**Truck grain sampling probe: product brief**

**Who needs it and why**
- Grain intakes test every load before it is tipped. Climbing onto trailers with a hand spear is slow and dangerous.
- We need a fixed machine that puts a probe into the load and sends the sample to the laboratory. Each one is built to order for a single site.

**Site**
- It stands on an island 0.9 m wide between two truck lanes. The laboratory lies behind it, in line with the island.
- Outdoors, in rain and grain dust, 0 to 40 °C.
- Supply: 400 V three-phase, for a 3 kW motor.
- The laboratory's blower draws 32 L/s at 0.2 bar through hose of 38 mm bore.

**Reach**
- Sampling points 2.5 to 3.4 m from the machine's centre, down to 1.4 m above the road.
- Passes over trailer sides 3.4 m high.
- Covers 50° either side of square in both lanes. Lane to lane (180°) within 25 s.

**Sample**
- Equal shares from at least five depths, spread over 1 m or more.
- At least 0.4 L per insertion.

**Loads and safety**
- Carries 20 kg at the probe (grain, hoses, drag).
- Takes 1,000 N at the tip, and never presses on a truck floor with more.
- If a truck drives off with the probe in the load, the machine gives way unbent.
- The arm stays put when power fails or a stop is pressed.
- The operator steers by eye with a radio handset.

**Making it**
- 60 a year; at most 900 kg complete.
- The maker is a steel fabrication and machining shop. It has no casting or moulding tools, and its deburring tumbler takes pieces up to 300 mm long.

---

## Three load cases

**Own weight.** I estimate 95 kg for the outer boom, 60 kg for the inner boom and 40 kg for the probe, plus the 20 kg payload. At full reach the lift pivot sees 9.81 × (95 × 1.0 + 60 × 3.0 + 60 × 3.9) ≈ 5.0 kN m.

**Stuck probe.** The lift stalls at pump pressure: 86 bar on a 63 mm bore is 26.8 kN, and on a 0.47 m lever 12.6 kN m.

**Truck drives off.** The slew must yield. If it does so at about 2.1 kN m, the retracted probe, 2.5 m out, is dragged with 830 N at its tip. Driven back, the drive's friction adds up to a quarter (1 / 0.8): 2.6 kN m and 1,040 N. This case sizes the joints.

## Getting over the truck and down into it

| Choice | Taken | Rejected, and why |
|---|---|---|
| Arm | Slewing, lifting, telescopic boom | A boom of fixed length reaches one distance at a given height, not a band 0.9 m wide |
| Power | Hydraulic | Self-locking screw drives hold, but need a breakaway on every axis; valves hold and also yield |
| Probe joint | Free hinge | A powered joint keeps the probe plumb, but fights a moving truck |
| Slew drive | Chain and wheel | A cylinder on a crank turns less than 180°; two lanes need 280° |
| Lines to the arm | Hoses from a mast | A swivel needs six oil passages and a grain passage on one axis |

The pivot is 4.2 m above the road. The lift runs from −20° to +50°, and the reach stroke is 1.5 m. The probe hinge travels 2,385 to 3,885 mm from the pivot, and the tip is 2.2 m below it.

The mast stands 920 mm behind the slew axis, in line with the island. It takes 40° out of the circle and leaves 320°.

## What each axis needs and gets

| Axis | Need | Available |
|---|---|---|
| Slew | About 0.5 kN m to stop 1,700 kg m² from 9°/s in 0.5 s | 1.5 kN m: 500 cm³ at 68 bar gives 541 N m, × 39/11 × about 0.8 |
| Lift, level | 5.0 kN m | 11.0 kN m at 75 bar |
| Lift, +50° | 3.2 kN m | 7.2 kN m; the lever falls to 309 mm |
| Reach, +50° | 120 kg × 9.81 × sin 50° = 0.9 kN, plus friction | 2.4 kN out at 19 bar, 2.3 kN in at 36 bar |
| Gate | Friction and trapped kernels, unknown | 24 N m |

The reach cylinder has a 28 mm rod. Treated as bare rod over its full 3,360 mm, it buckles at 5.5 kN, over twice its thrust.

At 200 mm/s the reach takes 15 L/min. At 86 bar that is 2.2 kW of oil power, within the 3 kW motor at a pump efficiency over 0.72. Two axes together can draw 20 L/min, or 2.9 kW: too much with losses, so the controller must bar it.

## Pressing gently, holding firmly

The arm's weight does the pressing. Lowering pressure is reduced to 39 bar. The lift's counterbalance valve, set to 75 bar with a pilot ratio of 1, then still holds 36 bar on the piston's full face. The cylinder carries 11.2 − 8.4 = 2.8 kN. At full reach an empty probe presses with about 0.74 kN, and one with all 20 kg on it with 0.94 kN. At 42 bar the loaded probe would press with 1.13 kN. A pressure switch on the cylinder stops the descent at 37 bar, which is 0.6 kN empty and 0.8 kN loaded, or 0.4 kN retracted and empty. It can hardly be set lower: the retracted, empty boom takes about 34 bar just to come down.

The slew has a double overcentre valve set to 75 bar. The reach valve yields at about 2.6 kN. A spring-applied brake in the slew motor holds the parked boom.

## Keeping the structure stiff

- **Column:** 200 mm square, 8 mm wall. Under own weight its top tilts about 2 mrad, 8 mm at the head. A 150 × 6 mm tube would tilt three times as far.
- **Booms:** 140 and 100 mm square, both 5 mm wall. With the probe stuck, each sees about 93 MPa.
- **Overlap:** at full reach 432 mm remain between tail pads and mouth rollers. The lower roller then carries up to 15 kN, so it is steel on bronze bushes. The less loaded tail gets acetal pads at under 2 MPa.
- **Slewing ring:** eight M12 screws on Ø206. The stuck probe puts about 32 kN on the worst one, under half the proof load of class 10.9.
- **Pivot:** a Ø35 spindle in two bought flange bearings. The dragged probe puts about 15 kN on each before friction, and their static rating is about 15.4 kN: a larger size is needed.

## Equal shares from six depths

The stainless casing is 100 × 50 × 3 mm. Inside, a Ø35 tube turns a quarter turn behind six inlets, 260 mm apart. Open, each compartment fills at its own depth. Shut, the inlets are cut off and the grain drops into the space between the tubes. Only then does the controller start the blower. The sample turns in the hollow tip and rises through the Ø38 suction pipe.

Each compartment holds about 84 cm³: 804 mm² × 120 mm, less the sloping floor. The sample line telescopes beside the boom. In its widest tube, 42 mm bore, air runs at 0.032 / 0.00139 = 23 m/s.

A flag on the actuator shows the operator whether the gate is open.

## Sixty a year, without castings

| Pieces | Material | Process and what it asks |
|---|---|---|
| Pedestal, turret, booms, hanger | S355 | Laser-cut plate and sawn sections, welded; ring seats machined and pin holes reamed afterwards |
| Cam disc, spacer, motor plate | S355 | Laser-cut; the spacer is turned |
| Mast, tail bar, hose brackets, guard cleats | S235 | Sawn angle; laser-cut plate, with one square fold for shelves and brackets |
| Chain guards | DC01 | Laser-cut and folded |
| Slew wheel, rollers | C45 | Laser-cut and milled; turned |
| Spindle, pins | 42CrMo4 | Turned from heat-treated bar |
| Bushes | Phosphor bronze | Turned, pressed in |
| Probe casing, tubes, tip | 304 | Sawn tube, milled slots; milled tip |
| Pads, guides, gate sleeves | Acetal | Milled or laser-cut |
| Gate gears | 16MnCr5 | Hobbed, case-hardened |
| Skirts | EPDM | Laser-cut |

Plates too long for the tumbler have their edges chamfered before welding. Cylinders, motor, ring, bearings, gate actuator, power unit and control modules are bought.

## Hoses that follow 320°

All solenoid valves sit on the power unit, so the arm carries one electric lead, for the pressure switch. Six pipes climb the mast. Their hoses hang in a bight behind one upright and are led round by a strap on the turret. I estimate that the ends of the slew use 2,300 of their 2,400 mm, too close for a guess: the length must be worked out to the end stops before hoses are cut. The sample hoses are antistatic and earthed through their wire helix.

## Assembly and service

1. Screw the ring to the deck; fit the switches and slew motor.
2. Stack cam disc, spacer, wheel and turret. Close the chain, tension it with the jack screw and fit the guards.
3. Slide the inner boom into the outer and pin on the reach cylinder.
4. Hang the boom, then the lift cylinder, hanger and probe.
5. Bolt on mast, power unit and control box; run the hoses, bleed, and test the stop circuit.

Headed pins have grease nipples. The roller frame unbolts from the mouth.

## Check against the brief

| Target | Verdict |
|---|---|
| 2.5 to 3.4 m out, at 1.4 m height | Met: the tip covers about 2.25 to 3.78 m |
| Over 3.4 m sides | Met: tip at 3.88 m, retracted |
| 50° either side of square, both lanes | Met: at least 66°, where the limit switch trips |
| 180° in 25 s | 20 s at the planned throttle setting; to be tested |
| Five depths over 1 m | Met: six over 1.3 m |
| 0.4 L, equal shares | 0.5 L by volume; filling to be tested |
| 20 kg payload | Met: included in the lift load |
| 1,000 N at the tip | Taken: 157 of 210 MPa in the casing, even sideways. The floor limit isn't shown yet: with all 20 kg on it the probe presses with (5.0 − 2.8 × 0.47) / 3.9 = 0.94 kN, switch or no switch, before the jolt of landing at 0.34 m/s. That must be worked out, and the descent slowed to suit. With the switch 0.4 to 0.8 kN; to be tested. One bar more adds 0.06 kN, the weights are estimates and the breakaway joint adds its own, so the final setting must be found at full reach, with 20 kg on the finished probe and a scale under its tip |
| Gives way unbent | When the slew yields, the casing sees about 130 MPa at its air slot, up to 163 MPa at 1,040 N, of 210 MPa; to be tested. Missed if the tip alone stays caught until the hinge meets its stop: the reach yields at 2.6 kN, and 2,600 × 2,030 / 22,400 = 236 MPa is over the 210 MPa yield of 304. Missed too at the slew's end stop, and with the pump stopped, when the brake adds 500 N m at the motor and the casing sees about 240 MPa. All three need a breakaway joint between hanger and probe, tested to let go before the casing bends. A tether and the hoses must then bear the freed probe's weight, but part under the truck's pull before anything else bends |
| Holds without power | Met: the lift's valve holds 75 bar against 34, the reach's 2.6 kN against 0.9, the slew brake 1.8 kN m against 0.5 |
| Island 0.9 m | Met: about 0.8 m. Led out sideways, the supply and blower cables would reach a truck lane; they leave backwards at floor level and need a duct along the island |
| 900 kg | 840 kg: 805 for the pieces, estimated, and 35 for 40 L of oil. The 60 kg left must cover the breakaway joint; to be weighed |
| 400 V, 3 kW | 400 V met; 3 kW met with one axis at a time |
| Radio handset | Met: receiver in the control box |
| Blower and 38 mm hose | Hose fits; pressure loss to be tested |
| Outdoors, 0 to 40 °C | Mostly painted, plated or stainless steel; cold running to be tested, and the oil's heat at 40 °C, without a cooler, to be worked out. Dust: the buyer must name the explosion zone; motor, valves and switches aren't specified for one |
| 60 a year | No casting or moulding tools needed; the shop hours for 60 are still to be worked out |

Trade-offs I accept, and points still open:
- The probe hangs 114 mm ahead of its hinge, so it leans about 8°.
- While the pump runs the slew brake is open, and a departing truck works against the valves alone. The chain then pulls about 13 kN of the 14.7 kN allowed, but up to 16.5 kN with friction. This stays open: it needs a stronger chain or less slew pressure.
- The reach has no mechanical breakaway, so a probe dragged by its tip to the hinge's stop bends. This one I don't accept: it is a miss until the probe can break away.
- At 0 °C I expect the descent to slow from 5 to about 3.5°/s with 42 bar, and further with the 39 bar chosen.
- Whether the push drives the probe fully into settled grain must be tested: the switch ends it at about 0.4 kN, retracted and empty. If it falls short, the tip must be slimmer.

To the buyer: the breakaway joint is not yet in the model that follows, and no machine should go to work between trucks until it is in and tested, and the lowering pressure has been set over the scale.

design.py (build123d, millimetres) builds the pieces and their assembly, and ends with product, the parts list, where each made piece names the folder of its shop programs. Its other words: bodies: what moves as one, the first standing still; joins: how the copies of a body hold; joints: a tree, each at 0 in the pose drawn; holds_by: the pair that keeps a setting, or hand, or load; stops: copies that meet at the end of a range; loops: pins that close a linkage; couples: gears, screws, belts and cables; cables: drawn only; order: each copy with the way it comes from, and how far; show: about six seconds of the product at work; stands: false if it is held, hung or bolted down; mounted: what a wall, door or bench holds; yearly: how many are made in a year; spec: the ratings, loads, sizes and flows of such a product; drives: what moves each axis; tools: tool points with their payload. Part 1 of 4:

FILE: design.py
"""Hydraulic truck grain probe: pedestal, slewing post, telescopic boom and a hanging compartment probe."""

from functools import cache
from math import asin, atan2, cos, degrees, hypot, pi, radians, sin, sqrt, tan
from typing import NamedTuple

from build123d import *


CUT = Mode.SUBTRACT
ON_BASE = (Align.CENTER, Align.CENTER, Align.MIN)

SLEW, DROOP, LEAN, REACH_OUT = -30, 8.5, 7, 420
SLEW_RANGE, LIFT_RANGE = (-72, 248), (-20, 50)  # from +x, and from level; the mast and the sample line lie in the 40 degrees that the boom leaves out, with more room on the lift hoses' side
SWING_BACK, SWING_FORWARD = 70, 25  # from square to the boom; hanging free takes 58 back and 12 forward
GATE_TURN = 90  # the flag stands along the boom when the gate is open, and across it when shut

# Threads, holes and fits
PITCH = {4: 0.7, 5: 0.8, 6: 1, 8: 1.25, 10: 1.5, 12: 1.75}
CORE = {4: 3.3, 5: 4.2, 6: 5, 8: 6.8, 10: 8.5, 12: 10.2}
CLEAR = {4: 4.5, 5: 5.5, 6: 6.6, 8: 9, 10: 11, 12: 13.5}
LEAD_IN, PIN_PLAY, END_PLAY, KNURL = 1, 0.06, 0.5, 0.1
EDGE_BREAK = 0.3  # cut edges are broken: large plates by a chamfer on both faces, small pieces in the tumbler, the guards and long sawn sections by hand
PIN_SHIM, GATE_PLAY = 1, 0.8  # a shim under each keeper sets the pin's end play to the welded fork
# Screws on the moving links go in with medium threadlocker; those of the ring, the post and the motor plate are class 10.9.

# Pedestal
BASE, BASE_T, ANCHOR_SQUARE, ANCHOR_OFFSET, ANCHOR_HOLE, DRAIN = 760, 25, 650, 75, 26, 40  # for M24 anchors, one on each side of a gusset
COLUMN, COLUMN_WALL, COLUMN_R = 200, 8, 16
GUSSET, GUSSET_T, GUSSET_TOE, GUSSET_SNIPE = 250, 12, 25, 15
DECK_Z, DECK_T, DECK_RIM = 2850, 20, 7
DECK_TOP = DECK_Z + DECK_T
GUARD_HALF, GUARD_FRONT, GUARD_REAR, GUARD_H, GUARD_T, GUARD_GAP = 178, 540, 205, 120, 2, 3
CLEAT, CLEAT_T, CLEAT_SCREW_Z, CLEAT_Y = 30, 10, 18, (-500, -240, 80, 165)
PACK_Z, PACK_Y, PACK_SHELF, PACK_SHELF_T, PACK_FEET = 700, 320, (520, 420), 10, (470, 280)
BOX_Z, BOX_SIZE, BOX_WALL, BOX_FIXING, LID_H, LID_FIXING = 1500, (300, 400, 140), 4, (140, 340), 20, (272, 372)
RAIL_LENGTH, RAIL_Y, RAIL_Z, RAIL_SCREWS = 260, (75, -75), 14, 244  # 35 x 7.5 rail to EN 60715
GLAND_X, GLAND_Z, STOP_BUTTON = (-110, -30, 30, 60, 90, 0), 48, (95, -140)
PANEL_HOLE, MAIN_SWITCH, MAIN_SWITCH_Y, MAIN_SWITCH_Z = 22, (90, 130, 75), -35, 900
MAIN_SWITCH_LUGS, MAIN_SWITCH_LUG_T, MAIN_SWITCH_GLAND = [(-30, 75), (30, -75)], 5, 25
EARTH_AT = (-COLUMN / 2, -60, 1170)  # its seat is masked for painting

# Slew drive, inside the guard
RING_D, RING_BORE, RACE_D, BALL, RING_H, RING_STEP = 300, 180, 238, 14, 40, 10
RING_OUTER_PCD, RING_INNER_PCD, RING_BOLTS, DOWEL = 270, 206, 8, 8
HUB_D, HUB_BORE, CAM_T, SPACER_T, SPROCKET_T, FLANGE_T = 236, 140, 6, 12, 15, 14
SPACER_BORE, PILOT_L, PILOT_PLAY = 120, 7, 0.1  # the spacer's spigots centre the sprocket and the post on the ring
LOBE_R, LOBE_W, SWITCH_R, SWITCH_ANGLE, SWITCH_D, SWITCH_GAP = 171, 60, 163, 11, 18, 3
SWITCH_THREAD, SWITCH_L = 75, 92
SLEW_STOP, SLEW_STOP_FROM = (36, 45), RING_D / 2 + 3  # the switches trip 1.5 degrees inside the range; the lobe meets this stop 2 degrees beyond it
SLEW_STOP_BEVEL = 8  # its foot is welded flush in this groove, as ring and switches leave no room for a fillet
CHAIN_PITCH, CHAIN_ROLLER, CHAIN_WIDTH, CHAIN_PLATE, CHAIN_HEIGHTS = 25.4, 15.88, 15.88, 3.2, (24, 21)  # ANSI 80 chain
SEAT_R, TOOTH_H, TOOTH_W, RIM_D, BEVEL_D, TOOTH_BEVEL = 8.1, 7, 14, 292, 318, 30  # ASME B29.1: teeth 14.6 wide at most, with bevelled sides
WHEEL_TEETH, PINION_TEETH, WHEEL_LINKS, SPAN_LINKS, PINION_LINKS = 39, 11, 12, 14, 2  # links on one side
WHEEL_R, PINION_R = (CHAIN_PITCH / 2 / sin(pi / teeth) for teeth in (WHEEL_TEETH, PINION_TEETH))
WHEEL_WRAP, PINION_WRAP = 2 * pi * WHEEL_LINKS / WHEEL_TEETH, 2 * pi * PINION_LINKS / PINION_TEETH
CHAIN_SPREAD = WHEEL_R * sin(WHEEL_WRAP) - PINION_R * sin(PINION_WRAP)
MOTOR_Y = WHEEL_R * cos(WHEEL_WRAP) + PINION_R * cos(PINION_WRAP) - sqrt((SPAN_LINKS * CHAIN_PITCH) ** 2 - CHAIN_SPREAD ** 2)
RING_SEAT, SEAT_PLAY = 2, 0.4  # the deck's recess centres the ring
RING_Z = DECK_TOP - RING_SEAT
CAM_Z = RING_Z + RING_H + RING_STEP
SPROCKET_Z = CAM_Z + CAM_T + SPACER_T
POST_Z = SPROCKET_Z + SPROCKET_T + FLANGE_T
MOTOR_D, MOTOR_L, MOTOR_PILOT, MOTOR_BOLTS, MOTOR_SHAFT, MOTOR_SHOULDER = 104, 220, 82.5, 106.4, 31.75, 22  # SAE A two-bolt flange
SPLINE_TEETH, SPLINE_BORE, SPLINE_ANGLE, PINION_HUB, BRAKE_L = 14, 27.5, 30, 62, 50  # SAE 1 1/4 inch spline, 12/24 pitch
SPLINE_RELIEF, SPLINE_PLAY = 0.75, 0.14  # ANSI B92.1 flat root, side fit, class 5: the flanks drive and centre, and tips and roots stand clear
MOTOR_FLANGE, MOTOR_FLANGE_T, MOTOR_NECK, MOTOR_COLLAR = MOTOR_BOLTS + 26, 18, (82, 64), 38
MOTOR_PLATE, MOTOR_PLATE_T, MOTOR_POSTS, TENSION, STANDOFF_D, STANDOFF_H = (210, 116), 12, (170, 56), 12, 24, 26
MOTOR_Z = DECK_TOP + STANDOFF_H
PINION_TOP = SPROCKET_Z + SPROCKET_T - MOTOR_Z
JACK_LUG, JACK_GAP, JACK_L = (60, 52), 18, 60  # a jack screw tensions the chain and backs the motor plate
RELIEF, RELIEF_Z, RELIEF_SCREWS = (70, 110, 40), -156, (50, 80)

# Mast
MAST_Y, MAST_HALF, MAST_TOP, MAST_ANGLE, MAST_WALL = -920, 135, 5500, 40, 4
MAST_FOOT, MAST_FOOT_T, MAST_ANCHOR = (400, 120), 10, 18
ARM_SECTION, ARM_WALL, ARM_END, ARM_SCREWS, ARM_SCREW_DROP = (30, 50), 5, 190, 100, 30
ARM_Z = (2660, 450)
SHELF_Z = (900, 1730, 2560, 4275, 5115)
SHELF_DEPTH, SHELF_H, SHELF_T = 110, 45, 4
PIPE_D, PIPE_WALL, PIPE_X, PIPE_ROWS, PIPE_TOPS = 15, 1.5, (-54, -4, 76), (88, 40), (5360, 5295)
UNION_D, UNION_HOLE, UNION_HEX, UNION_NUT, UNION_H, SOCKET = 22, 23, 27, 30, 30, 15  # ISO 8434-1 size 15L, M22 x 1.5
GROMMET_LIP = 3
FITTING_D, FITTING_HOLE, FITTING_HEX, FITTING_FRONT, FITTING_REAR = 16, 17, 22, 40, 50  # M16 x 1.5
ELBOW_OUT = 45
STUB_L, STUB_ANGLE, STUB_FALL, STUB_START = 440, 270, 11, (0, MAST_Y + 70, MAST_TOP + 54)  # the sample line leaves straight back
SADDLE_T, SADDLE_SCREWS, SADDLE_THREAD = 12, (11.5, 23.5), 9  # screwed from below
OIL = 16  # 3/8 inch hose, SAE 100R17
BUNDLE_D, CLIP_Z, CLIP_BAND, CLIP_TAB = 3 * OIL + 4, 4700, (20, 2), 45  # a clip behind the right upright takes the hoses' pull off the pipes
CLIP_LUG, CLIP_LUG_T, CLIP_LUG_X, CLIP_SCREW = (30, 90), 10, 100, 75

# Turret
POST_D, POST_WALL, POST_TOP, POST_CAP_T = 168, 7, 4260, 6
PIVOT_X, PIVOT_Z, SHAFT_D, SHAFT_L = 130, 4200, 35, 288
CHEEK_T, CHEEK_FRONT, CHEEK_CHIN, CHEEK_TOE, CHEEK_FOOT = 12, 254, 4132, 38, 3900
WEB_T, WEB_START, WEB_L = 8, 88, 160  # along the cheek's slope
BEARING_SQUARE, BEARING_BOLTS, BEARING_FLANGE, BEARING_H, BEARING_RING = 117, 92, 15, 44, 48  # UCF207
LIFT_FOOT = (135, 3090)
LIFT_LUG_Y, LIFT_LUG_T, LIFT_LUG_H, LIFT_LUG_R = 17, 10, 186, 38
TAIL_FROM, TAIL_TO = -345, 60
STRAP, STRAP_X, STRAP_SCREW_Z = (20, 6, 240), 25, 24
STRAP_RING, STRAP_RING_Y, STRAP_CORD = 80, 100, 8  # its ring leads the hoses round with the turret, behind the boom

# Outer boom: x along it from the pivot
BOOM, BOOM_WALL, BOOM_R, BOOM_FROM, BOOM_TO = 140, 5, 10, 35, 1975
ROOT_T, ROOT_TO, ROOT_LUG_FROM, ROOT_LUG_R, LIFT_HEAD = 10, 610, 310, 45, (455, -135)
BOSS_D, BOSS_L, BOSS_PROUD, BOSS_SCREW = 55, 40, 2, 14
BOSS_HOLE = BOSS_D + 0.3
BULKHEAD_X, BULKHEAD_T, BULKHEAD_W, BULKHEAD_TOP, BULKHEAD_NOTCH = 308, 8, 260, 328, (110, 106)
BULKHEAD_Y, BULKHEAD_Z = 95, (305, 262)
RAM_Z, RAM_REAR_X, RAM_LUG_Y, RAM_LUG_T, RAM_LUG_R, RAM_LUG_TOE = 150, 350, 14, 10, 26, 400
BRACKET_T, BRACKET_OUT, BRACKET_FLANGE, BRACKET_H, BRACKET_X = 3, 145, 45, 170, (690, 1855)
BRACKET_SLOT, BRACKET_SLOT_Z, BRACKET_FITTING = (22, 9), 30, (107, 38)
MOUTH, MOUTH_T, MOUTH_BOLT_Y, MOUTH_BOLT_Z, MOUTH_TOP, MOUTH_GAP = (220, 210), 12, 94, (85, 20, -85), 178, 3
MOUTH_X = BOOM_TO + 2 * MOUTH_T
ROLLER_X, ROLLER_D, ROLLER_LUG_T, ROLLER_LUG_R = 2037, 60, 10, 25
ROLLER_PLAY, GUIDE_PLAY = 1.5, 0.8  # room for the inner boom's raw size and its paint
GUIDE, GUIDE_T, GUIDE_SCREW_Y, GUIDE_SCREWS = (28, 90), 10, 65, 56
LIMITER, LIMITER_PROUD = {5: 7.5, 8: 11}, 0.2  # steel sleeves take the screws' preload off the acetal
SAMPLE_Y, SAMPLE_Z, SAMPLE_D, SLEEVE_D, SAMPLE_WALL, HOSE_D, CUFF_L = 109, -30, 38, 45, 1.5, 46, 45  # hose of 38 bore
SLEEVE_FROM, SLEEVE_TO, SLIDER_FROM, SLIDER_TO = 330, 2085, 790, 2700  # behind the boom
WIPER_D, WIPER_L, WIPER_SEAT, WIPER_SKIRT, CLIP_W = 56, 52, 22, (50, 18), 9
SLIDER_SEAL, SLIDER_PLAY = (44, 6), 0.3  # the seat of a lip seal 38 x 44; the play of the wiper and of the tail ring
TAIL_RING, TAIL_GROOVE, TAIL_LAND, TAIL_SLIT = 20, 37, 6, 3
SLEEVE_HOLE, NEAR_HOLE = SLEEVE_D + 2 * GROMMET_LIP, 42  # the sleeve lies in grommets, between two clips
FLOAT, EAR_T, EAR_R, EAR_BOLTS, FLOAT_SLEEVE = 2, 6, 8, [(-16, 36), (16, 36)], (9, 3.5)  # the slider floats in its bracket and follows the wiper

# Inner boom and head, in the outer boom's frame
JIB, JIB_WALL, JIB_R, JIB_FROM = 100, 5, 10, 465
PAD, PAD_R, PAD_PLAY, PAD_X, PAD_SCREWS, PAD_BORE, PAD_FLOOR = (100, 70), 5, 0.3, 525, 60, 12, 6 - LIMITER_PROUD
SHIM_T = 1  # the pads' play is set to the tubes by a thinner or a second shim
PAD_T = BOOM / 2 - BOOM_WALL - JIB / 2 - SHIM_T - PAD_PLAY
PAD_BOLTS = [(-PAD_SCREWS / 2, 0), (PAD_SCREWS / 2, 0)]
HINGE_X, HINGE_Z = 2805, 75
STOP_ANGLE, STOP_DISTANCE, STOP_T, STOP_L = 40, 47, 5, 116  # the jib's mitred end stops the hanger
JIB_TO = HINGE_X - (STOP_DISTANCE + STOP_T + HINGE_Z * sin(radians(STOP_ANGLE))) / cos(radians(STOP_ANGLE))
HEAD_T, HEAD_FROM, HEAD_TO, HEAD_TOP, HEAD_BOTTOM, HEAD_CORNERS = 10, 2598, 2902, 108, -100, (45, 22, 72, 48)
DOUBLER, DOUBLER_X = (120, 108), 2675
HEAD_CLAMP_HOLE = (2640 - HINGE_X, -HINGE_Z)  # holds the head plate on the mill; the doubler covers it
RAM_FRONT_X, ROD_LUG_FROM, ROD_LUG_TO, ROD_LUG_CREST = 2630, 2600, 2712, 2682
HEAD_BRACKET_X, HEAD_BRACKET_H = 2578, 136
PIN, SMALL_PIN, PIN_HEAD, PIN_HEAD_T, KEEPER_T, KEEPER_THREAD = 25, 20, 36, 5, 4, 16
PIN_FLAT, PIN_STOP, PIN_STOP_T, PIN_STOP_PLAY = 14, (10, 28), 6, 0.5  # a flat on each head lies against a welded stop, on the far side
NIPPLE, NIPPLE_THREAD, GREASE_HOLE, GREASE_DEPTH = 6, 8, 3, 45
BUSH, HUB_L = (PIN, 32, 40, 25, 2, 0.08), 95  # bore, seat, flange, length, flange thickness, press; grease fills the hub between them
HINGE_BOSS_D = 44

# Probe: from its hinge, z along it
PROBE, PROBE_WALL, PROBE_R, PROBE_X, PROBE_TOP = (100, 50), 3, 6, 114, 70
PROBE_L, TIP_L, TIP_NOSE, TIP_SHOULDER, TIP_SPIGOT, TIP_PLAY = 2200, 95, 8, 25, 20, 0.3  # in the grain
TIP_POCKET, TIP_POCKET_X, TIP_POCKET_DEPTH, TIP_SCREWS = (62, 30), 9.5, 36, 30
PROBE_END = TIP_L - PROBE_L
GATE_D, GATE_WALL, GATE_OFFSET, SUCTION_OFFSET = 35, 1.5, 26.5, 25.5
GATE_X, SUCTION_X, SUCTION_TOP = PROBE_X - GATE_OFFSET, PROBE_X + SUCTION_OFFSET, 290
INLET, INLETS, INLET_PITCH, INLET_FIRST = (120, 18), 6, 260, -650  # on the far face
GATE_SLEEVE_BAR, GATE_SLEEVE_REAR, GATE_SLEEVE_LIP, GATE_SLEEVE_L, GATE_SLEEVE_ROOF = 45, 20, 16.5, 150, 35  # one behind each inlet
GATE_SLEEVE_BORE, GATE_SLEEVE_Y, GATE_SLEEVE_SCREWS = GATE_D + 0.5, (-21.5, PROBE[1] / 2 - PROBE_WALL), [(20.5, -45), (20.5, 45)]
PARTITION_D, PARTITION_L, PARTITION_SLOPE, PARTITION_SCREW = 31.75, 36, 45, 10  # the floor of each compartment
DUCT_X, DUCT_Z = 0, -260  # conveying air comes in by a slot on the far face and runs down the casing between the tubes
FOOT_T, FOOT_SPIGOT, FOOT_BORE, FOOT_LEAD, FOOT_WINDOW, FOOT_WINDOW_X = 12, 10, 30, (2.5, 30), (27, 30, 6), -6.5
FOOT_SPIGOT_D = SAMPLE_D - 2 * (SAMPLE_WALL + TIP_PLAY)
TUBE_FOOT = PROBE_END + TIP_SPIGOT + FOOT_T
HANGER_T, HANGER_BOTTOM, HANGER_BACK_T, CLAMP_GAP, CLAMP_T, CLAMP_W = 12, -168, 8, 2, 8, 88
HORN_FOOT, HORN_TOP = (112, 88), 38
CASING_LUG, CASING_LUG_T, CASING_LUG_PLAY = (32, 16), 8, 0.5  # it bears under the hanger when the probe is pushed into the grain
HANGER_PLAY = 1
HANGER_Y, HANGER_FRONT = PROBE[1] / 2 + HANGER_PLAY, PROBE_X + PROBE[0] / 2 - CLAMP_GAP
CLAMP_SCREW_Z = (45, -49, -143)  # tightened to 6 N m: 30 kN in all, under a third of what the casing bears
SKIRT_T, SKIRT_SCREWS = 3, [(88, 0), (110, -125)]
SKIRT = [(22, 48), (112, 18), (156, -54), (150, -116), (92, -164), (62, -60)]
TOP_T, TOP_FROM, TOP_TO, TOP_W = 10, 0, 172, 84
GATE_BUSH, STEM_D, STEM_TOP, PLUG_L, PLUG_COLLAR = (16, 22, 30, 12, 2, 0.06), 16, 118, 15, 4
GATE_TOP = PROBE_TOP - GATE_PLAY - PLUG_COLLAR
MODULE, GEAR_TEETH, GEAR_W, GEAR_HUB, GEAR_HUB_L, GEAR_Z, BACKLASH = 1.5, 22, 20, 28, 14, 84, 0.1
GEAR_CASE, GEAR_HRC = 0.4, 60  # the teeth are case-hardened; the hub and its thread stay soft
GEAR_KEY, GEAR_KEY_SEAT, GEAR_KEY_Z = (5, 5, 25), (3, 2.4), 101  # DIN 6885 A
GEAR_KEYWAY, GEAR_KEYWAY_R = GEAR_KEY[0] + 0.05, 0.5  # D10; its corners are rounded for the quench
GEAR_KEYWAY_TOP = STEM_D / 2 + GEAR_KEY_SEAT[1]
SPINDLE_X = GATE_X - MODULE * GEAR_TEETH
STAND_T, STAND_TOP, STAND_W, STAND_SEAT, STAND_SEAT_T, STAND_FOOT = 5, 170, 76, 36, 8, 90
STAND_SCREWS = [(9, -19), (9, 19), (27, -19), (27, 19)]
ACTUATOR_BODY, RACK_Y, RACK, RACK_FROM, RACK_TO = (-5, 114, 76, 58), 46, 50, -45, 192
FLAG, FLAG_T, FLAG_Z, FLAG_CORNER, FLAG_ROD_D, FLAG_ROD_TOP, SPINDLE_TOP = (104, 104), 2, 388, 14, 8, 420, 240
FLAG_ROD_IN, FLAG_THREAD = 12, 22


class Ram(NamedTuple):
    """A welded cylinder with cross-tube eyes, along x from its rear pin."""
    bore: float
    barrel: float
    rod: float
    gland: float
    closed: float
    stroke: float
    nose: float
    pin: float
    rear_eye: float
    rod_eye: float
    valve_x: float

    @property
    def piston_x(self):
        """The piston's front face when closed; the gland stops it one stroke further on."""
        return self.nose - GLAND_HEAD - GLAND_SPIGOT - self.stroke


GLAND_HEAD, GLAND_SPIGOT, RAM_CAP, PISTON_L, PISTON_NUT, SEAL, VALVE = 36, 36, 40, 32, 16, (8, 4), (80, 36, 26)
GAUGE_PORT = (12, 14)  # M12 x 1.5 and its depth
SQUEEZE, SEAL_FILL = 0.15, 0.7  # of a seal's height, and of its groove's width
LIFT_RAM = Ram(63, 73, 35, 80, 905, 525, 820, PIN, BOOM - 4, 2 * LIFT_LUG_Y - 2, 115)
REACH_RAM = Ram(40, 50, 28, 56, RAM_FRONT_X - RAM_REAR_X - REACH_OUT, 1500, 1690, SMALL_PIN, 2 * RAM_LUG_Y - 2, 2 * RAM_LUG_Y - 2, 135)

# The links' frames
TURRET = Rot(0, 0, SLEW)
BOOM_AT = TURRET * Pos(PIVOT_X, 0, PIVOT_Z) * Rot(0, DROOP, 0)
PROBE_AT = BOOM_AT * Pos(HINGE_X, 0, HINGE_Z) * Rot(0, LEAN - DROOP, 0)
MOTOR_AT = Pos(0, MOTOR_Y, MOTOR_Z)
PACK_AT = Pos(0, PACK_Y, PACK_Z)
BOX_AT = Plane((-COLUMN / 2, 0, BOX_Z), (0, -1, 0), (-1, 0, 0)).location
STUB_AT = Pos(*STUB_START) * Rot(0, 0, STUB_ANGLE) * Rot(0, STUB_FALL, 0)
LIFT_TOP = (Pos(PIVOT_X, 0, PIVOT_Z) * Rot(0, DROOP, 0) * Pos(LIFT_HEAD[0], 0, LIFT_HEAD[1])).position
LIFT_LENGTH = hypot(LIFT_TOP.X - LIFT_FOOT[0], LIFT_TOP.Z - LIFT_FOOT[1])
LIFT_AT = TURRET * Pos(LIFT_TOP) * Rot(0, degrees(atan2(LIFT_TOP.Z - LIFT_FOOT[1], LIFT_FOOT[0] - LIFT_TOP.X)), 0)
REACH_AT = BOOM_AT * Pos(RAM_REAR_X, 0, RAM_Z)
X, Y, Z = Vector(1, 0, 0), Vector(0, 1, 0), Vector(0, 0, 1)
SIDES = (-1, 1)


# ---------------------------------------------------------------- features

def polar(r, angle):
    return r * cos(radians(angle)), r * sin(radians(angle))


def corners(width, height):
    return [(i * width / 2, k * height / 2) for i in SIDES for k in SIDES]


def bolt_circle(d):
    return [polar(d / 2, 360 * (k + 0.5) / RING_BOLTS) for k in range(RING_BOLTS)]


def facing(point, way):
    return Plane(point, z_dir=way).location


def outline(points):
    Polygon(*points, align=None)


def holes(points, d):
    with Locations(*points):
        Circle(d / 2, mode=CUT)


def block(x, y, z, mode=Mode.ADD):
    with Locations((sum(x) / 2, sum(y) / 2, sum(z) / 2)):
        Box(abs(x[1] - x[0]), abs(y[1] - y[0]), abs(z[1] - z[0]), mode=mode)


def barrel(start, way, d, length, mode=Mode.ADD):
    with Locations(facing(start, way)):
        Cylinder(d / 2, length, align=ON_BASE, mode=mode)


def hexagon(start, way, flats, length, mode=Mode.ADD):
    with BuildSketch(Plane(start, z_dir=way)) as section:
        RegularPolygon(flats / 2, 6, major_radius=False)
    extrude(section.sketch, length, mode=mode)


def turned(profile, start=(0, 0, 0), way=Z, mode=Mode.ADD):
    """Revolves (diameter, height) points about an axis."""
    frame = Plane(start, z_dir=way)
    with BuildSketch(Plane(start, frame.x_dir, -frame.y_dir)) as section:
        outline([(d / 2, z) for d, z in profile])
    revolve(section.sketch, Axis(start, way), mode=mode)


def drilled_depth(d, depth):
    return depth + 3 * PITCH[d]


def tapped(start, way, d, depth, floor=None):
    """A blind thread with its deeper core hole and the drill's point."""
    floor = floor or drilled_depth(d, depth)
    turned([(0, 0), (d, 0), (d, depth), (CORE[d], depth), (CORE[d], floor), (0, floor + CORE[d] / 2 / tan(radians(59)))], start, way, CUT)


def fold(start, end, height, t):
    """A flange folded up square from the edge start to end, with an inner radius of t; the sheet lies left of the edge."""
    run = Vector(end) - Vector(start)
    with BuildSketch(Plane(Vector(start), run.normalized().cross(Z), -run)) as section:
        with Locations((0, 2 * t)):
            Circle(2 * t)
            Circle(t, mode=CUT)
        Rectangle(2 * t, 2 * t, align=Align.MIN, mode=Mode.INTERSECT)
        with Locations((t, 2 * t)):
            Rectangle(t, height - 2 * t, align=Align.MIN)
    extrude(section.sketch, run.length, run.normalized())


def box_section(width, height, wall, r, plane=Plane.XY):
    with BuildSketch(plane) as section:
        RectangleRounded(width, height, r)
        RectangleRounded(width - 2 * wall, height - 2 * wall, r - wall, mode=CUT)
    return section.sketch


def angle_section(width, height, wall):
    with BuildSketch() as section:
        outline([(0, 0), (width, 0), (width, wall), (wall, wall), (wall, height), (0, height)])
    return section.sketch


def round_section(d, wall):
    with BuildSketch() as section:
        Circle(d / 2)
        Circle(d / 2 - wall, mode=CUT)
    return section.sketch


def nose(foot_a, foot_b, centre, r):
    """A lug's outline: from two feet along the tangents to a round nose; foot_a, foot_b and the nose run anticlockwise."""
    touch = []
    for foot, side in ((foot_a, -1), (foot_b, 1)):
        dx, dy = foot[0] - centre[0], foot[1] - centre[1]
        touch.append(Vector(centre) + Vector(polar(r, degrees(atan2(dy, dx)) + side * (90 - degrees(asin(r / hypot(dx, dy)))))))
    with BuildSketch() as lug:
        with BuildLine():
            Polyline(touch[0], foot_a, foot_b, touch[1])
            TangentArc(touch[1], touch[0], tangent=touch[1] - Vector(foot_b))
        make_face()
    return lug.sketch


def gear_section():
    """Involute teeth of 20 degrees; one tooth lies on +x."""
    pitch_r, pressure = MODULE * GEAR_TEETH / 2, radians(20)
    base_r, tip_r, root_r = pitch_r * cos(pressure), pitch_r + MODULE, pitch_r - 1.25 * MODULE
    radii = [base_r + (tip_r - base_r) * k / 4 for k in range(5)]
    rolls = [sqrt(max((r / base_r) ** 2 - 1, 0)) for r in radii]
    half = [degrees((pi * MODULE / 2 - BACKLASH) / (2 * pitch_r) + tan(pressure) - pressure - roll + atan2(roll, 1)) for roll in rolls]
    step = 360 / GEAR_TEETH
    with BuildSketch() as section:
        with BuildLine():
            for k in range(GEAR_TEETH):
                for side in SIDES:
                    Spline([polar(r, k * step + side * a) for r, a in zip(radii, half)])
                    Line(polar(root_r, k * step + side * half[0]), polar(base_r, k * step + side * half[0]))
                ThreePointArc(*[polar(tip_r, k * step + side * half[-1]) for side in (-1, 0, 1)])
                ThreePointArc(*[polar(root_r, k * step + a) for a in (half[0], step / 2, step - half[0])])
        make_face()
    return section.sketch


def sprocket_section(teeth, r):
    """Roller seats joined by flanks struck from the next seat; one seat lies on +y."""
    seats = [Vector(polar(r, 90 + 360 * k / teeth)) for k in range(teeth)]
    flank = CHAIN_PITCH - SEAT_R
    with BuildSketch() as section:
        with BuildLine():
            for k, seat in enumerate(seats):
                before, after = seats[k - 1], seats[(k + 1) % teeth]
                along, out = (after - seat).normalized(), (after + seat).normalized()
                land = sqrt(flank ** 2 - TOOTH_H ** 2)
                tips = after - along * land + out * TOOTH_H, seat + along * land + out * TOOTH_H
                ThreePointArc(seat + (before - seat).normalized() * SEAT_R, seat - seat.normalized() * SEAT_R, seat + along * SEAT_R)
                TangentArc(seat + along * SEAT_R, tips[0], tangent=out)
                Line(*tips)
                TangentArc(after - along * SEAT_R, tips[1], tangent=out)
        make_face()
    return section.sketch


# ---------------------------------------------------------------- pedestal

ANCHORS = corners(ANCHOR_SQUARE, 2 * ANCHOR_OFFSET) + corners(2 * ANCHOR_OFFSET, ANCHOR_SQUARE)
ARM_HOLES = [(y * ARM_SCREWS / 2, z - ARM_SCREW_DROP) for z in ARM_Z for y in SIDES]
SWITCH_AT = [polar(SWITCH_R, 90 + side * SWITCH_ANGLE) for side in SIDES]
DECK_DRAINS = [(side * (GUARD_HALF - 30), y) for side in SIDES for y in (30 - GUARD_FRONT, GUARD_REAR - 30)]
MOTOR_POST_AT = [(x, MOTOR_Y + y) for x, y in corners(*MOTOR_POSTS)]


def make_base_plate():
    with BuildPart() as plate:
        with BuildSketch():
            RectangleRounded(BASE, BASE, BASE_T)
            holes(ANCHORS, ANCHOR_HOLE)
            holes([(0, 0)], DRAIN)
        extrude(amount=BASE_T)
    return plate.part


def make_column():
    with BuildPart() as column:
        extrude(box_section(COLUMN, COLUMN, COLUMN_WALL, COLUMN_R), DECK_Z - BASE_T)
        for y, z in ARM_HOLES:
            barrel((-COLUMN / 2, y, z - BASE_T), X, 8, COLUMN, CUT)
        for y, z in corners(*BOX_FIXING):
            barrel((-COLUMN / 2, y, BOX_Z + z - BASE_T), X, 8, COLUMN_WALL, CUT)
        barrel(Vector(EARTH_AT) - Z * BASE_T, X, 8, COLUMN_WALL, CUT)
        for x, z in MAIN_SWITCH_LUGS:
            barrel((-COLUMN / 2, MAIN_SWITCH_Y - x, MAIN_SWITCH_Z + z - BASE_T), X, 5, COLUMN_WALL, CUT)
    return column.part


def make_gusset():
    with BuildPart() as gusset:
        with BuildSketch():
            outline([(GUSSET_SNIPE, 0), (GUSSET, 0), (GUSSET, GUSSET_TOE), (GUSSET_TOE, GUSSET), (0, GUSSET), (0, GUSSET_SNIPE)])
        extrude(amount=GUSSET_T)
    return gusset.part


def make_deck():
    with BuildPart() as deck:
        with BuildSketch():
            with Locations((0, (GUARD_REAR - GUARD_FRONT) / 2)):
                RectangleRounded(2 * (GUARD_HALF + DECK_RIM), GUARD_FRONT + GUARD_REAR + 2 * DECK_RIM, DECK_RIM)
            with Locations((0, MOTOR_Y)):
                RectangleRounded(MOTOR_FLANGE, MOTOR_D + 8 + TENSION, DECK_T / 2, mode=CUT)
            holes([(0, 0)], DRAIN)
            holes(bolt_circle(RING_OUTER_PCD), CLEAR[12])
            holes(MOTOR_POST_AT, 12)
            holes(DECK_DRAINS, CLEAR[6])
            holes(SWITCH_AT, SWITCH_D)  # M18 x 1
        extrude(amount=DECK_T)
        barrel((0, 0, DECK_T), -Z, RING_D + SEAT_PLAY, RING_SEAT, CUT)
    return deck.part


def make_pack_shelf():
    with BuildPart() as shelf:
        with BuildSketch():
            with Locations((0, (COLUMN + PACK_SHELF[1]) / 2 - PACK_Y)):
                RectangleRounded(*PACK_SHELF, PACK_SHELF_T)
            holes(corners(*PACK_FEET), 10)
        extrude(amount=PACK_SHELF_T)
    return shelf.part


def make_guard_cleat():
    with BuildPart() as cleat:
        with BuildSketch():
            Rectangle(CLEAT, CLEAT, align=(Align.CENTER, Align.MIN))
            holes([(0, CLEAT_SCREW_Z)], 6)
        extrude(amount=CLEAT_T)
    return cleat.part


def make_slew_stop():
    with BuildPart() as stop:
        with BuildSketch():
            Rectangle(*SLEW_STOP)
        extrude(amount=CAM_Z + CAM_T - DECK_TOP)
        chamfer(stop.edges().group_by(Axis.Z)[0], SLEW_STOP_BEVEL)
    return stop.part


def guard_folds(length):
    x, y = GUARD_HALF - 2 * GUARD_T, length - 2 * GUARD_T
    return [((x, 0), (x, y)), ((x, y), (-x, y)), ((-x, y), (-x, 0))]


def guard(length, screws):
    """Half of the chain guard, lying on its top."""
    with BuildPart() as half:
        with BuildSketch():
            Rectangle(2 * (GUARD_HALF - 2 * GUARD_T), length - 2 * GUARD_T, align=(Align.CENTER, Align.MIN))
            holes([(0, 0)], POST_D + 2 * GUARD_GAP)
        extrude(amount=GUARD_T)
        for start, end in guard_folds(length):
            fold(start, end, GUARD_H, GUARD_T)
        for y in screws:
            barrel((-GUARD_HALF, y, GUARD_H - CLEAT_SCREW_Z), X, CLEAR[6] + 1, 2 * GUARD_HALF, CUT)
    return half.part


def make_front_guard():
    return guard(GUARD_FRONT, [-y for y in CLEAT_Y if y < 0])


def make_rear_guard():
    return guard(GUARD_REAR, [y for y in CLEAT_Y if y > 0])


# ---------------------------------------------------------------- slew drive

DOWEL_AT = (0, RING_INNER_PCD / 2)
LOBE_ANGLE = 270 - sum(SLEW_RANGE) / 2
RIM_STEP = (SPROCKET_T - TOOTH_W) / 2
JACK_Z = STANDOFF_H + MOTOR_PLATE_T / 2


def hub_holes(bore=HUB_BORE):
    holes([(0, 0)], bore)
    holes(bolt_circle(RING_INNER_PCD), CLEAR[12])
    holes([DOWEL_AT], DOWEL + 0.5)


def make_cam_disc():
    with BuildPart() as cam:
        with BuildSketch():
            Circle(HUB_D / 2)
            Rectangle(LOBE_R, LOBE_W, rotation=LOBE_ANGLE, align=(Align.MIN, Align.CENTER))
            hub_holes(RING_BORE + SEAT_PLAY)
        extrude(amount=CAM_T)
    return cam.part


def spacer_profile():
    lower, upper, foot, top = RING_BORE - PILOT_PLAY, HUB_BORE - PILOT_PLAY, -CAM_T - PILOT_L, SPACER_T + SPROCKET_T + PILOT_L
    return [(SPACER_BORE, foot), (lower - 2 * LEAD_IN, foot), (lower, foot + LEAD_IN), (lower, 0), (HUB_D, 0), (HUB_D, SPACER_T), (upper, SPACER_T),
            (upper, top - LEAD_IN), (upper - 2 * LEAD_IN, top), (SPACER_BORE, top)]


def make_sprocket_spacer():
    with BuildPart() as spacer:
        turned(spacer_profile())
        for x, y in bolt_circle(RING_INNER_PCD):
            barrel((x, y, 0), Z, CLEAR[12], SPACER_T, CUT)
        barrel((*DOWEL_AT, 0), Z, DOWEL + 0.5, SPACER_T, CUT)
    return spacer.part


def sprocket_blank():
    with BuildPart() as blank:
        with BuildSketch():
            add(sprocket_section(WHEEL_TEETH, WHEEL_R), rotation=-SLEW)
            hub_holes()
        extrude(amount=SPROCKET_T)
    return blank.part


def make_slew_sprocket():
    """Its rim is thinned to the chain, and the teeth are bevelled on both sides."""
    outer = 2 * (WHEEL_R + TOOTH_H + 1)
    drop = RIM_STEP + (outer - BEVEL_D) / 2 * tan(radians(TOOTH_BEVEL))
    with BuildPart() as sprocket:
        add(sprocket_blank())
        for z, way in ((0, Z), (SPROCKET_T, -Z)):
            turned([(RIM_D, 0), (outer, 0), (outer, drop), (BEVEL_D, RIM_STEP), (RIM_D, RIM_STEP)], (0, 0, z), way, CUT)
    return sprocket.part


def make_motor_plate():
    with BuildPart() as plate:
        with BuildSketch():
            RectangleRounded(*MOTOR_PLATE, MOTOR_PLATE_T)
            holes([(0, 0)], MOTOR_PILOT + 0.5)
            holes([(side * MOTOR_BOLTS / 2, 0) for side in SIDES], 12)
            with Locations(*corners(*MOTOR_POSTS)):
                SlotCenterToCenter(TENSION, CLEAR[12], rotation=90, mode=CUT)
        extrude(amount=MOTOR_PLATE_T)
    return plate.part


def make_motor_standoff():
    with BuildPart() as standoff:
        turned([(CLEAR[12], 0), (STANDOFF_D, 0), (STANDOFF_D, STANDOFF_H), (CLEAR[12], STANDOFF_H)])
    return standoff.part


def make_jack_lug():
    with BuildPart() as lug:
        with BuildSketch():
            Rectangle(*JACK_LUG, align=(Align.CENTER, Align.MIN))
            holes([(0, JACK_Z)], 12)
        extrude(amount=DECK_T)
    return lug.part


# ---------------------------------------------------------------- mast

ARM_L = ARM_END - MAST_Y - MAST_WALL
SHELF_FOLD = ((MAST_HALF, -2 * SHELF_T), (-MAST_HALF, -2 * SHELF_T))
MAST_ANCHORS = [(side * (MAST_FOOT[0] / 2 - 1.5 * MAST_ANCHOR), 0) for side in SIDES]
PIPE_FOOT = SHELF_Z[0] + UNION_H - SOCKET


def make_mast_foot():
    with BuildPart() as foot:
        with BuildSketch():
            RectangleRounded(*MAST_FOOT, MAST_FOOT_T)
            holes(MAST_ANCHORS, MAST_ANCHOR)
        extrude(amount=MAST_FOOT_T)
    return foot.part


def make_mast_upright():
    with BuildPart() as upright:
        extrude(angle_section(MAST_ANGLE, MAST_ANGLE, MAST_WALL), MAST_TOP - MAST_FOOT_T)
    return upright.part


def make_mast_head_bar():
    with BuildPart() as bar:
        extrude(angle_section(*ARM_SECTION, ARM_WALL), 2 * MAST_HALF)
        for x in SADDLE_SCREWS:
            barrel((x, 0, MAST_HALF + STUB_START[0]), Y, CLEAR[6], ARM_WALL, CUT)
    return bar.part


def arm_holes(side):
    along = [y * ARM_SCREWS / 2 - MAST_Y - MAST_WALL for y in SIDES]
    return along if side > 0 else [ARM_L - z for z in along]


def mast_arm(side):
    with BuildPart() as arm:
        extrude(angle_section(*ARM_SECTION, ARM_WALL), ARM_L)
        for z in arm_holes(side):
            barrel((0, ARM_SCREW_DROP, z), X, CLEAR[8] + 1, ARM_WALL, CUT)
    return arm.part


def make_right_mast_arm():
    return mast_arm(1)


def make_left_mast_arm():
    return mast_arm(-1)


def shelf(hand):
    with BuildPart() as part:
        with BuildSketch():
            with Locations((0, -2 * SHELF_T)):
                Rectangle(2 * MAST_HALF, SHELF_DEPTH - 2 * SHELF_T, align=(Align.CENTER, Align.MAX))
            holes([(hand * x, -row) for x in PIPE_X for row in PIPE_ROWS], UNION_HOLE)
        extrude(amount=SHELF_T)
        fold(*SHELF_FOLD, SHELF_H, SHELF_T)
    return part.part


def make_mast_shelf():
    return shelf(1)


def make_top_shelf():
    """Fitted with its flange down."""
    return shelf(-1)


def pipe(d, wall, length):
    with BuildPart() as tube:
        extrude(round_section(d, wall), length)
    return tube.part


def make_tall_pipe():
    return pipe(PIPE_D, PIPE_WALL, PIPE_TOPS[0] - SOCKET - PIPE_FOOT)


def make_short_pipe():
    return pipe(PIPE_D, PIPE_WALL, PIPE_TOPS[1] - SOCKET - PIPE_FOOT)


def make_sample_stub():
    """Where the line to the laboratory is coupled on."""
    return pipe(SAMPLE_D, SAMPLE_WALL, STUB_L)


def make_stub_saddle():
    """Stands across the head bar; x runs back from the uprights."""
    slope, length = tan(radians(STUB_FALL)), ARM_SECTION[0]
    height = STUB_START[2] - MAST_TOP - (STUB_START[1] - MAST_Y) * slope - SAMPLE_D / 2 / cos(radians(STUB_FALL))
    with BuildPart() as saddle:
        with BuildSketch():
            outline([(0, 0), (length, 0), (length, height - length * slope), (0, height)])
        extrude(amount=SADDLE_T)
        for x in SADDLE_SCREWS:
            tapped((x, 0, SADDLE_T / 2), Y, 6, SADDLE_THREAD)
    return saddle.part


def make_clip_lug():
    with BuildPart() as lug:
        with BuildSketch():
            Rectangle(*CLIP_LUG, align=(Align.CENTER, Align.MIN))
            holes([(0, CLIP_SCREW)], 6)
        extrude(amount=CLIP_LUG_T)
    return lug.part


# ---------------------------------------------------------------- turret

CHEEK_SLOPE = degrees(atan2(CHEEK_CHIN - CHEEK_FOOT, CHEEK_FRONT - CHEEK_TOE))
LIFT_LUG_X = sqrt((POST_D / 2) ** 2 - LIFT_LUG_Y ** 2)


def make_post_flange():
    with BuildPart() as flange:
        with BuildSketch():
            Circle(HUB_D / 2)
            hub_holes()
        extrude(amount=FLANGE_T)
    return flange.part


def make_post():
    return pipe(POST_D, POST_WALL, POST_TOP - POST_Z)


def make_post_cap():
    with BuildPart() as cap:
        with BuildSketch():
            Circle(POST_D / 2 - POST_WALL / 2)
        extrude(amount=POST_CAP_T)
    return cap.part


def make_cheek():
    """About the boom's pivot."""
    top = POST_TOP + POST_CAP_T
    with BuildPart() as cheek:
        with BuildSketch():
            with Locations((-PIVOT_X, -PIVOT_Z)):
                outline([(-CHEEK_T, CHEEK_FOOT), (CHEEK_TOE, CHEEK_FOOT), (CHEEK_FRONT, CHEEK_CHIN), (CHEEK_FRONT, top), (-CHEEK_T, top)])
            holes([(0, 0)], SHAFT_D + 5)
            holes(corners(BEARING_BOLTS, BEARING_BOLTS), 12)
        extrude(amount=CHEEK_T)
    return cheek.part


def make_cheek_web():
    with BuildPart() as web:
        with BuildSketch():
            Rectangle(WEB_L, POST_D, align=(Align.MIN, Align.CENTER))
        extrude(amount=WEB_T)
    return web.part


def make_lift_lug():
    heel = LIFT_LUG_X - LIFT_FOOT[0]
    with BuildPart() as lug:
        with BuildSketch():
            add(nose((heel, LIFT_LUG_H / 2), (heel, -LIFT_LUG_H / 2), (0, 0), LIFT_LUG_R))
            holes([(0, 0)], PIN)
        extrude(amount=LIFT_LUG_T)
    return lug.part


def make_tail_bar():
    with BuildPart() as bar:
        extrude(angle_section(MAST_ANGLE, MAST_ANGLE, MAST_WALL), TAIL_TO - TAIL_FROM)
        barrel((0, STRAP_SCREW_Z, STRAP_X), X, 6, MAST_WALL, CUT)
    return bar.part


def pivot_shaft_profile():
    d = SHAFT_D - 0.02
    return [(0, 0), (d - 2 * LEAD_IN, 0), (d, LEAD_IN), (d, SHAFT_L - LEAD_IN), (d - 2 * LEAD_IN, SHAFT_L), (0, SHAFT_L)]


def make_pivot_shaft():
    with BuildPart() as shaft:
        turned(pivot_shaft_profile())
    return shaft.part


# ---------------------------------------------------------------- pins and bushes

def pin_profile(d, grip):
    shank, end = d - PIN_PLAY, grip + PIN_SHIM + END_PLAY
    return [(0, -PIN_HEAD_T), (PIN_HEAD - 2 * LEAD_IN, -PIN_HEAD_T), (PIN_HEAD, LEAD_IN - PIN_HEAD_T), (PIN_HEAD, 0), (shank, 0),
            (shank, end - LEAD_IN), (shank - 2 * LEAD_IN, end), (0, end)]


def grease_depth(grip):
    return min(round(0.4 * grip), GREASE_DEPTH)


def pin(d, grip):
    """A headed pin; its keeper is screwed to its end. Grease goes in by the head and out between the bushes."""
    with BuildPart() as part:
        turned(pin_profile(d, grip))
        block((PIN_FLAT, PIN_HEAD), (-PIN_HEAD, PIN_HEAD), (-PIN_HEAD_T, 0), CUT)
        tapped((0, 0, grip + PIN_SHIM + END_PLAY), -Z, 8, KEEPER_THREAD)
        tapped((0, 0, -PIN_HEAD_T), Z, NIPPLE, NIPPLE_THREAD, PIN_HEAD_T + grease_depth(grip) + GREASE_HOLE)
        barrel((-d / 2, 0, grease_depth(grip)), X, GREASE_HOLE, d, CUT)
    return part.part


def make_pin_stop():
    with BuildPart() as stop:
        with BuildSketch():
            Rectangle(*PIN_STOP, align=(Align.MIN, Align.CENTER))
        extrude(amount=PIN_STOP_T)
    return stop.part


LIFT_HEAD_PIN, LIFT_FOOT_PIN = (PIN, BOOM + 2 * ROOT_T), (PIN, 2 * (LIFT_LUG_Y + LIFT_LUG_T))
HINGE_PIN, REACH_PIN = (PIN, JIB + 2 * HEAD_T), (SMALL_PIN, 2 * (RAM_LUG_Y + RAM_LUG_T))


def make_lift_head_pin():
    return pin(*LIFT_HEAD_PIN)


def make_lift_foot_pin():
    return pin(*LIFT_FOOT_PIN)


def make_hinge_pin():
    """Also the rollers' axle."""
    return pin(*HINGE_PIN)


def make_reach_pin():
    return pin(*REACH_PIN)


def make_keeper():
    with BuildPart() as keeper:
        with BuildSketch():
            Circle(PIN_HEAD / 2)
            holes([(0, 0)], CLEAR[8])
        extrude(amount=KEEPER_T)
    return keeper.part


def bush(size, seat, flange, length, collar, press):
    """Flanged; z = 0 is the face of the hub. Its bore closes to size as it is pressed in."""
    bore = size + 0.75 * press
    with BuildPart() as part:
        turned([(bore + 1, -collar), (flange, -collar), (flange, 0), (seat + press, 0), (seat + press, length - collar - LEAD_IN),
                (seat + press - 1, length - collar), (bore, length - collar), (bore, 0.5 - collar)])
    return part.part


def make_pin_bush():
    return bush(*BUSH)


def make_gate_bush():
    return bush(*GATE_BUSH)


def hub(d):
    """Takes a pin bush at each end."""
    seat, half = BUSH[1], HUB_L / 2
    with BuildPart() as part:
        turned([(seat + 1, -half), (d - 2 * LEAD_IN, -half), (d, LEAD_IN - half), (d, half - LEAD_IN), (d - 2 * LEAD_IN, half),
                (seat + 1, half), (seat, half - 0.5), (seat, 0.5 - half)])
    return part.part


def make_roller():
    return hub(ROLLER_D)


def make_hinge_boss():
    return hub(HINGE_BOSS_D)


# ---------------------------------------------------------------- outer boom

MOUTH_BOLTS = [(side * MOUTH_BOLT_Y, z) for side in SIDES for z in MOUTH_BOLT_Z]
GUIDE_BOLTS = corners(2 * GUIDE_SCREW_Y, GUIDE_SCREWS)
BULKHEAD_HOLES = [(side * BULKHEAD_Y, z) for side in SIDES for z in BULKHEAD_Z]
ROLLER_Z = ((JIB + ROLLER_D) / 2 + ROLLER_PLAY, -(JIB + ROLLER_D) / 2)


def make_outer_boom():
    with BuildPart() as tube:
        extrude(box_section(BOOM, BOOM, BOOM_WALL, BOOM_R, Plane.YZ), BOOM_TO - BOOM_FROM)
    return tube.part


def make_root_plate():
    with BuildPart() as plate:
        with BuildSketch():
            Circle(BOOM / 2)
            Rectangle(ROOT_TO, BOOM, align=(Align.MIN, Align.CENTER))
            add(nose((2 * LIFT_HEAD[0] - ROOT_LUG_FROM, -BOOM / 2), (ROOT_LUG_FROM, -BOOM / 2), LIFT_HEAD, ROOT_LUG_R))
            holes([(0, 0)], BOSS_HOLE)
            holes([LIFT_HEAD], PIN)
        extrude(amount=ROOT_T)
    return plate.part


def make_pivot_boss():
    with BuildPart() as boss:
        turned([(SHAFT_D + 2, 0), (BOSS_D - 2 * LEAD_IN, 0), (BOSS_D, LEAD_IN), (BOSS_D, BOSS_L), (SHAFT_D, BOSS_L), (SHAFT_D, 1)])
        barrel((0, 0, BOSS_L - BOSS_SCREW), Y, 8, BOSS_D / 2, CUT)
    return boss.part


def make_bulkhead():
    with BuildPart() as plate:
        with BuildSketch():
            with Locations((0, BOOM / 2)):
                Rectangle(BULKHEAD_W, BULKHEAD_TOP - BOOM / 2, align=(Align.CENTER, Align.MIN))
            with Locations((0, BULKHEAD_TOP)):
                RectangleRounded(BULKHEAD_NOTCH[0], 2 * BULKHEAD_NOTCH[1], BULKHEAD_T, mode=CUT)
            holes(BULKHEAD_HOLES, FITTING_HOLE)
        extrude(amount=BULKHEAD_T)
    return plate.part


def make_barrel_lug():
    foot = BOOM / 2 - RAM_Z
    with BuildPart() as lug:
        with BuildSketch():
            add(nose((-RAM_LUG_R, foot), (RAM_LUG_TOE - RAM_REAR_X, foot), (0, 0), RAM_LUG_R))
            holes([(0, 0)], SMALL_PIN)
        extrude(amount=RAM_LUG_T)
    return lug.part


def bracket_fold(height):
    x = BRACKET_OUT - 2 * BRACKET_T
    return (x, -height / 2), (x, height / 2)

def bracket(tube, height, side, sample_hole, fitting):
    """Stands out from a boom's side: it carries a gate hose's fitting and, on the far side, the sample pipe."""
    with BuildPart() as part:
        with BuildSketch():
            with Locations((tube / 2, 0)):
                Rectangle(BRACKET_OUT - 2 * BRACKET_T - tube / 2, height, align=(Align.MIN, Align.CENTER))
            if sample_hole:
                holes([(SAMPLE_Y, -side * SAMPLE_Z)], sample_hole)
            if sample_hole and not fitting:
                holes([(SAMPLE_Y + y, -side * (SAMPLE_Z + z)) for y, z in EAR_BOLTS], FLOAT_SLEEVE[0] + 2 * FLOAT)
            if fitting:
                holes([(BRACKET_FITTING[0], -side * BRACKET_FITTING[1])], FITTING_HOLE)
        extrude(amount=BRACKET_T)
        fold(*bracket_fold(height), BRACKET_FLANGE, BRACKET_T)
        with BuildSketch(Plane.YZ.offset(BRACKET_OUT)):
            with Locations(*[(k * BRACKET_SLOT_Z, BRACKET_FLANGE * 0.6) for k in SIDES]):
                SlotOverall(*BRACKET_SLOT)
        extrude(amount=-BRACKET_T, mode=CUT)
    return part.part


def make_near_bracket():
    return bracket(BOOM, BRACKET_H, -1, NEAR_HOLE, True)


def make_far_bracket():
    return bracket(BOOM, BRACKET_H, 1, SLEEVE_HOLE, True)


def make_near_head_bracket():
    return bracket(JIB, HEAD_BRACKET_H, -1, None, False)


def make_far_head_bracket():
    return bracket(JIB, HEAD_BRACKET_H, 1, SAMPLE_D + 2 * FLOAT + 0.4, False)


def sample_notch():
    with Locations((SAMPLE_Y + SLEEVE_D / 2, SAMPLE_Z)):
        SlotCenterToCenter(SLEEVE_D, WIPER_D + 4, mode=CUT)


def make_mouth_flange():
    with BuildPart() as flange:
        with BuildSketch():
            RectangleRounded(*MOUTH, MOUTH_T / 2)
            RectangleRounded(BOOM - 2 * BOOM_WALL, BOOM - 2 * BOOM_WALL, BOOM_R - BOOM_WALL, mode=CUT)
            sample_notch()
            holes(MOUTH_BOLTS, 12)
        extrude(amount=MOUTH_T)
    return flange.part


def make_roller_plate():
    with BuildPart() as plate:
        with BuildSketch():
            with Locations((0, -MOUTH[1] / 2)):
                RectangleRounded(MOUTH[0], MOUTH[1] / 2 + MOUTH_TOP, MOUTH_T / 2, align=(Align.CENTER, Align.MIN))
            RectangleRounded(JIB + 2 * MOUTH_GAP, JIB + 2 * MOUTH_GAP, JIB_R, mode=CUT)
            with Locations((0, MOUTH_TOP)):
                SlotCenterToCenter(2 * (MOUTH_TOP - RAM_Z), REACH_RAM.barrel + 2, rotation=90, mode=CUT)
            sample_notch()
            holes(MOUTH_BOLTS, CLEAR[12])
            holes(GUIDE_BOLTS, 8)
        extrude(amount=MOUTH_T)
    return plate.part


def make_roller_lug():
    with BuildPart() as lug:
        with BuildSketch():
            Circle(ROLLER_LUG_R)
            Rectangle(ROLLER_X - MOUTH_X, 2 * ROLLER_LUG_R, align=(Align.MAX, Align.CENTER))
            holes([(0, 0)], PIN)
        extrude(amount=ROLLER_LUG_T)
    return lug.part


def make_side_guide():
    with BuildPart() as guide:
        with BuildSketch():
            with Locations((JIB / 2 + GUIDE_PLAY, 0)):
                RectangleRounded(*GUIDE, 3, align=(Align.MIN, Align.CENTER))
            holes([(GUIDE_SCREW_Y, side * GUIDE_SCREWS / 2) for side in SIDES], LIMITER[8])
        extrude(amount=GUIDE_T)
    return guide.part


def make_sample_sleeve():
    return pipe(SLEEVE_D, SAMPLE_WALL, SLEEVE_TO - SLEEVE_FROM)


def make_sample_wiper():
    """Guides the slider and holds its seal. It is pushed onto the sleeve; a clip round its skirt keeps it there."""
    seat, bore, floor = SLEEVE_D - 0.1, SAMPLE_D + SLIDER_PLAY, WIPER_SEAT + SLIDER_SEAL[1]
    with BuildPart() as wiper:
        turned([(seat + 2, 0), (WIPER_SKIRT[0], 0), WIPER_SKIRT, (WIPER_D, WIPER_SKIRT[1]), (WIPER_D, WIPER_L), (bore, WIPER_L), (bore, floor),
                (SLIDER_SEAL[0], floor), (SLIDER_SEAL[0], WIPER_SEAT), (seat, WIPER_SEAT), (seat, LEAD_IN)])
    return wiper.part


# ---------------------------------------------------------------- inner boom and head

def make_inner_boom():
    length = JIB_TO - JIB_FROM
    with BuildPart() as tube:
        extrude(box_section(JIB, JIB, JIB_WALL, JIB_R, Plane.YZ), length + JIB)
        split(bisect_by=Plane((length, 0, 0), z_dir=(cos(radians(STOP_ANGLE)), 0, -sin(radians(STOP_ANGLE)))), keep=Keep.BOTTOM)
        for side in SIDES:
            for way in (Y, Z):
                barrel(X * (PAD_X + side * PAD_SCREWS / 2 - JIB_FROM) - way * JIB / 2, way, 5, JIB, CUT)
    return tube.part


def make_tail_pad():
    with BuildPart() as pad:
        with BuildSketch():
            RectangleRounded(*PAD, PAD_R)
        extrude(amount=PAD_T)
        chamfer(pad.edges().group_by(Axis.Z)[-1], LEAD_IN)
        with Locations(*[(side * PAD_SCREWS / 2, 0, PAD_T) for side in SIDES]):
            CounterBoreHole(LIMITER[5] / 2, PAD_BORE / 2, PAD_T - PAD_FLOOR)
    return pad.part


def make_pad_shim():
    with BuildPart() as shim:
        with BuildSketch():
            RectangleRounded(*PAD, PAD_R)
            holes(PAD_BOLTS, CLEAR[5])
        extrude(amount=SHIM_T)
    return shim.part


def make_stop_plate():
    with BuildPart() as plate:
        with BuildSketch():
            Rectangle(STOP_L, JIB - 2)
        extrude(amount=STOP_T)
    return plate.part


def make_head_plate():
    """About the probe's hinge."""
    heel, chin, brow, neck = HEAD_CORNERS
    with BuildPart() as plate:
        with BuildSketch():
            with Locations((-HINGE_X, -HINGE_Z)):
                outline([(HEAD_FROM, HEAD_BOTTOM + heel), (HEAD_FROM + heel, HEAD_BOTTOM), (HEAD_TO - chin, HEAD_BOTTOM), (HEAD_TO, HEAD_BOTTOM + chin),
                         (HEAD_TO, HEAD_TOP - brow), (HEAD_TO - brow, HEAD_TOP), (DOUBLER_X + DOUBLER[0] / 2, HEAD_TOP),
                         (HEAD_FROM + chin, HEAD_TOP - neck / 2), (HEAD_FROM, HEAD_TOP - neck)])
            holes([(0, 0)], PIN)
            holes([HEAD_CLAMP_HOLE], CLEAR[6])
        extrude(amount=HEAD_T)
    return plate.part


def make_head_doubler():
    with BuildPart() as doubler:
        with BuildSketch():
            RectangleRounded(*DOUBLER, HEAD_T)
        extrude(amount=HEAD_T)
    return doubler.part


def make_rod_lug():
    with BuildPart() as lug:
        with BuildSketch() as sketch:
            with Locations((-RAM_FRONT_X, -RAM_Z)):
                outline([(ROD_LUG_FROM, JIB / 2), (ROD_LUG_TO, JIB / 2), (ROD_LUG_TO, HEAD_TOP), (ROD_LUG_CREST, RAM_Z + RAM_LUG_R), (ROD_LUG_FROM, RAM_Z + RAM_LUG_R)])
            fillet(sketch.vertices().group_by(Axis.Y)[-1], RAM_LUG_T)
            holes([(0, 0)], SMALL_PIN)
        extrude(amount=RAM_LUG_T)
    return lug.part


def make_sample_slider():
    with BuildPart() as slider:
        extrude(round_section(SAMPLE_D, SAMPLE_WALL), SLIDER_TO - SLIDER_FROM)
        turned(ring_profile(TAIL_GROOVE, SLEEVE_D, TAIL_LAND, TAIL_RING + END_PLAY), mode=CUT)
    return slider.part


def tail_ring_profile():
    outer = SLEEVE_D - 2 * SAMPLE_WALL - SLIDER_PLAY
    return [(TAIL_GROOVE, 0), (outer - 2 * LEAD_IN, 0), (outer, LEAD_IN), (outer, TAIL_RING - LEAD_IN), (outer - 2 * LEAD_IN, TAIL_RING), (TAIL_GROOVE, TAIL_RING)]
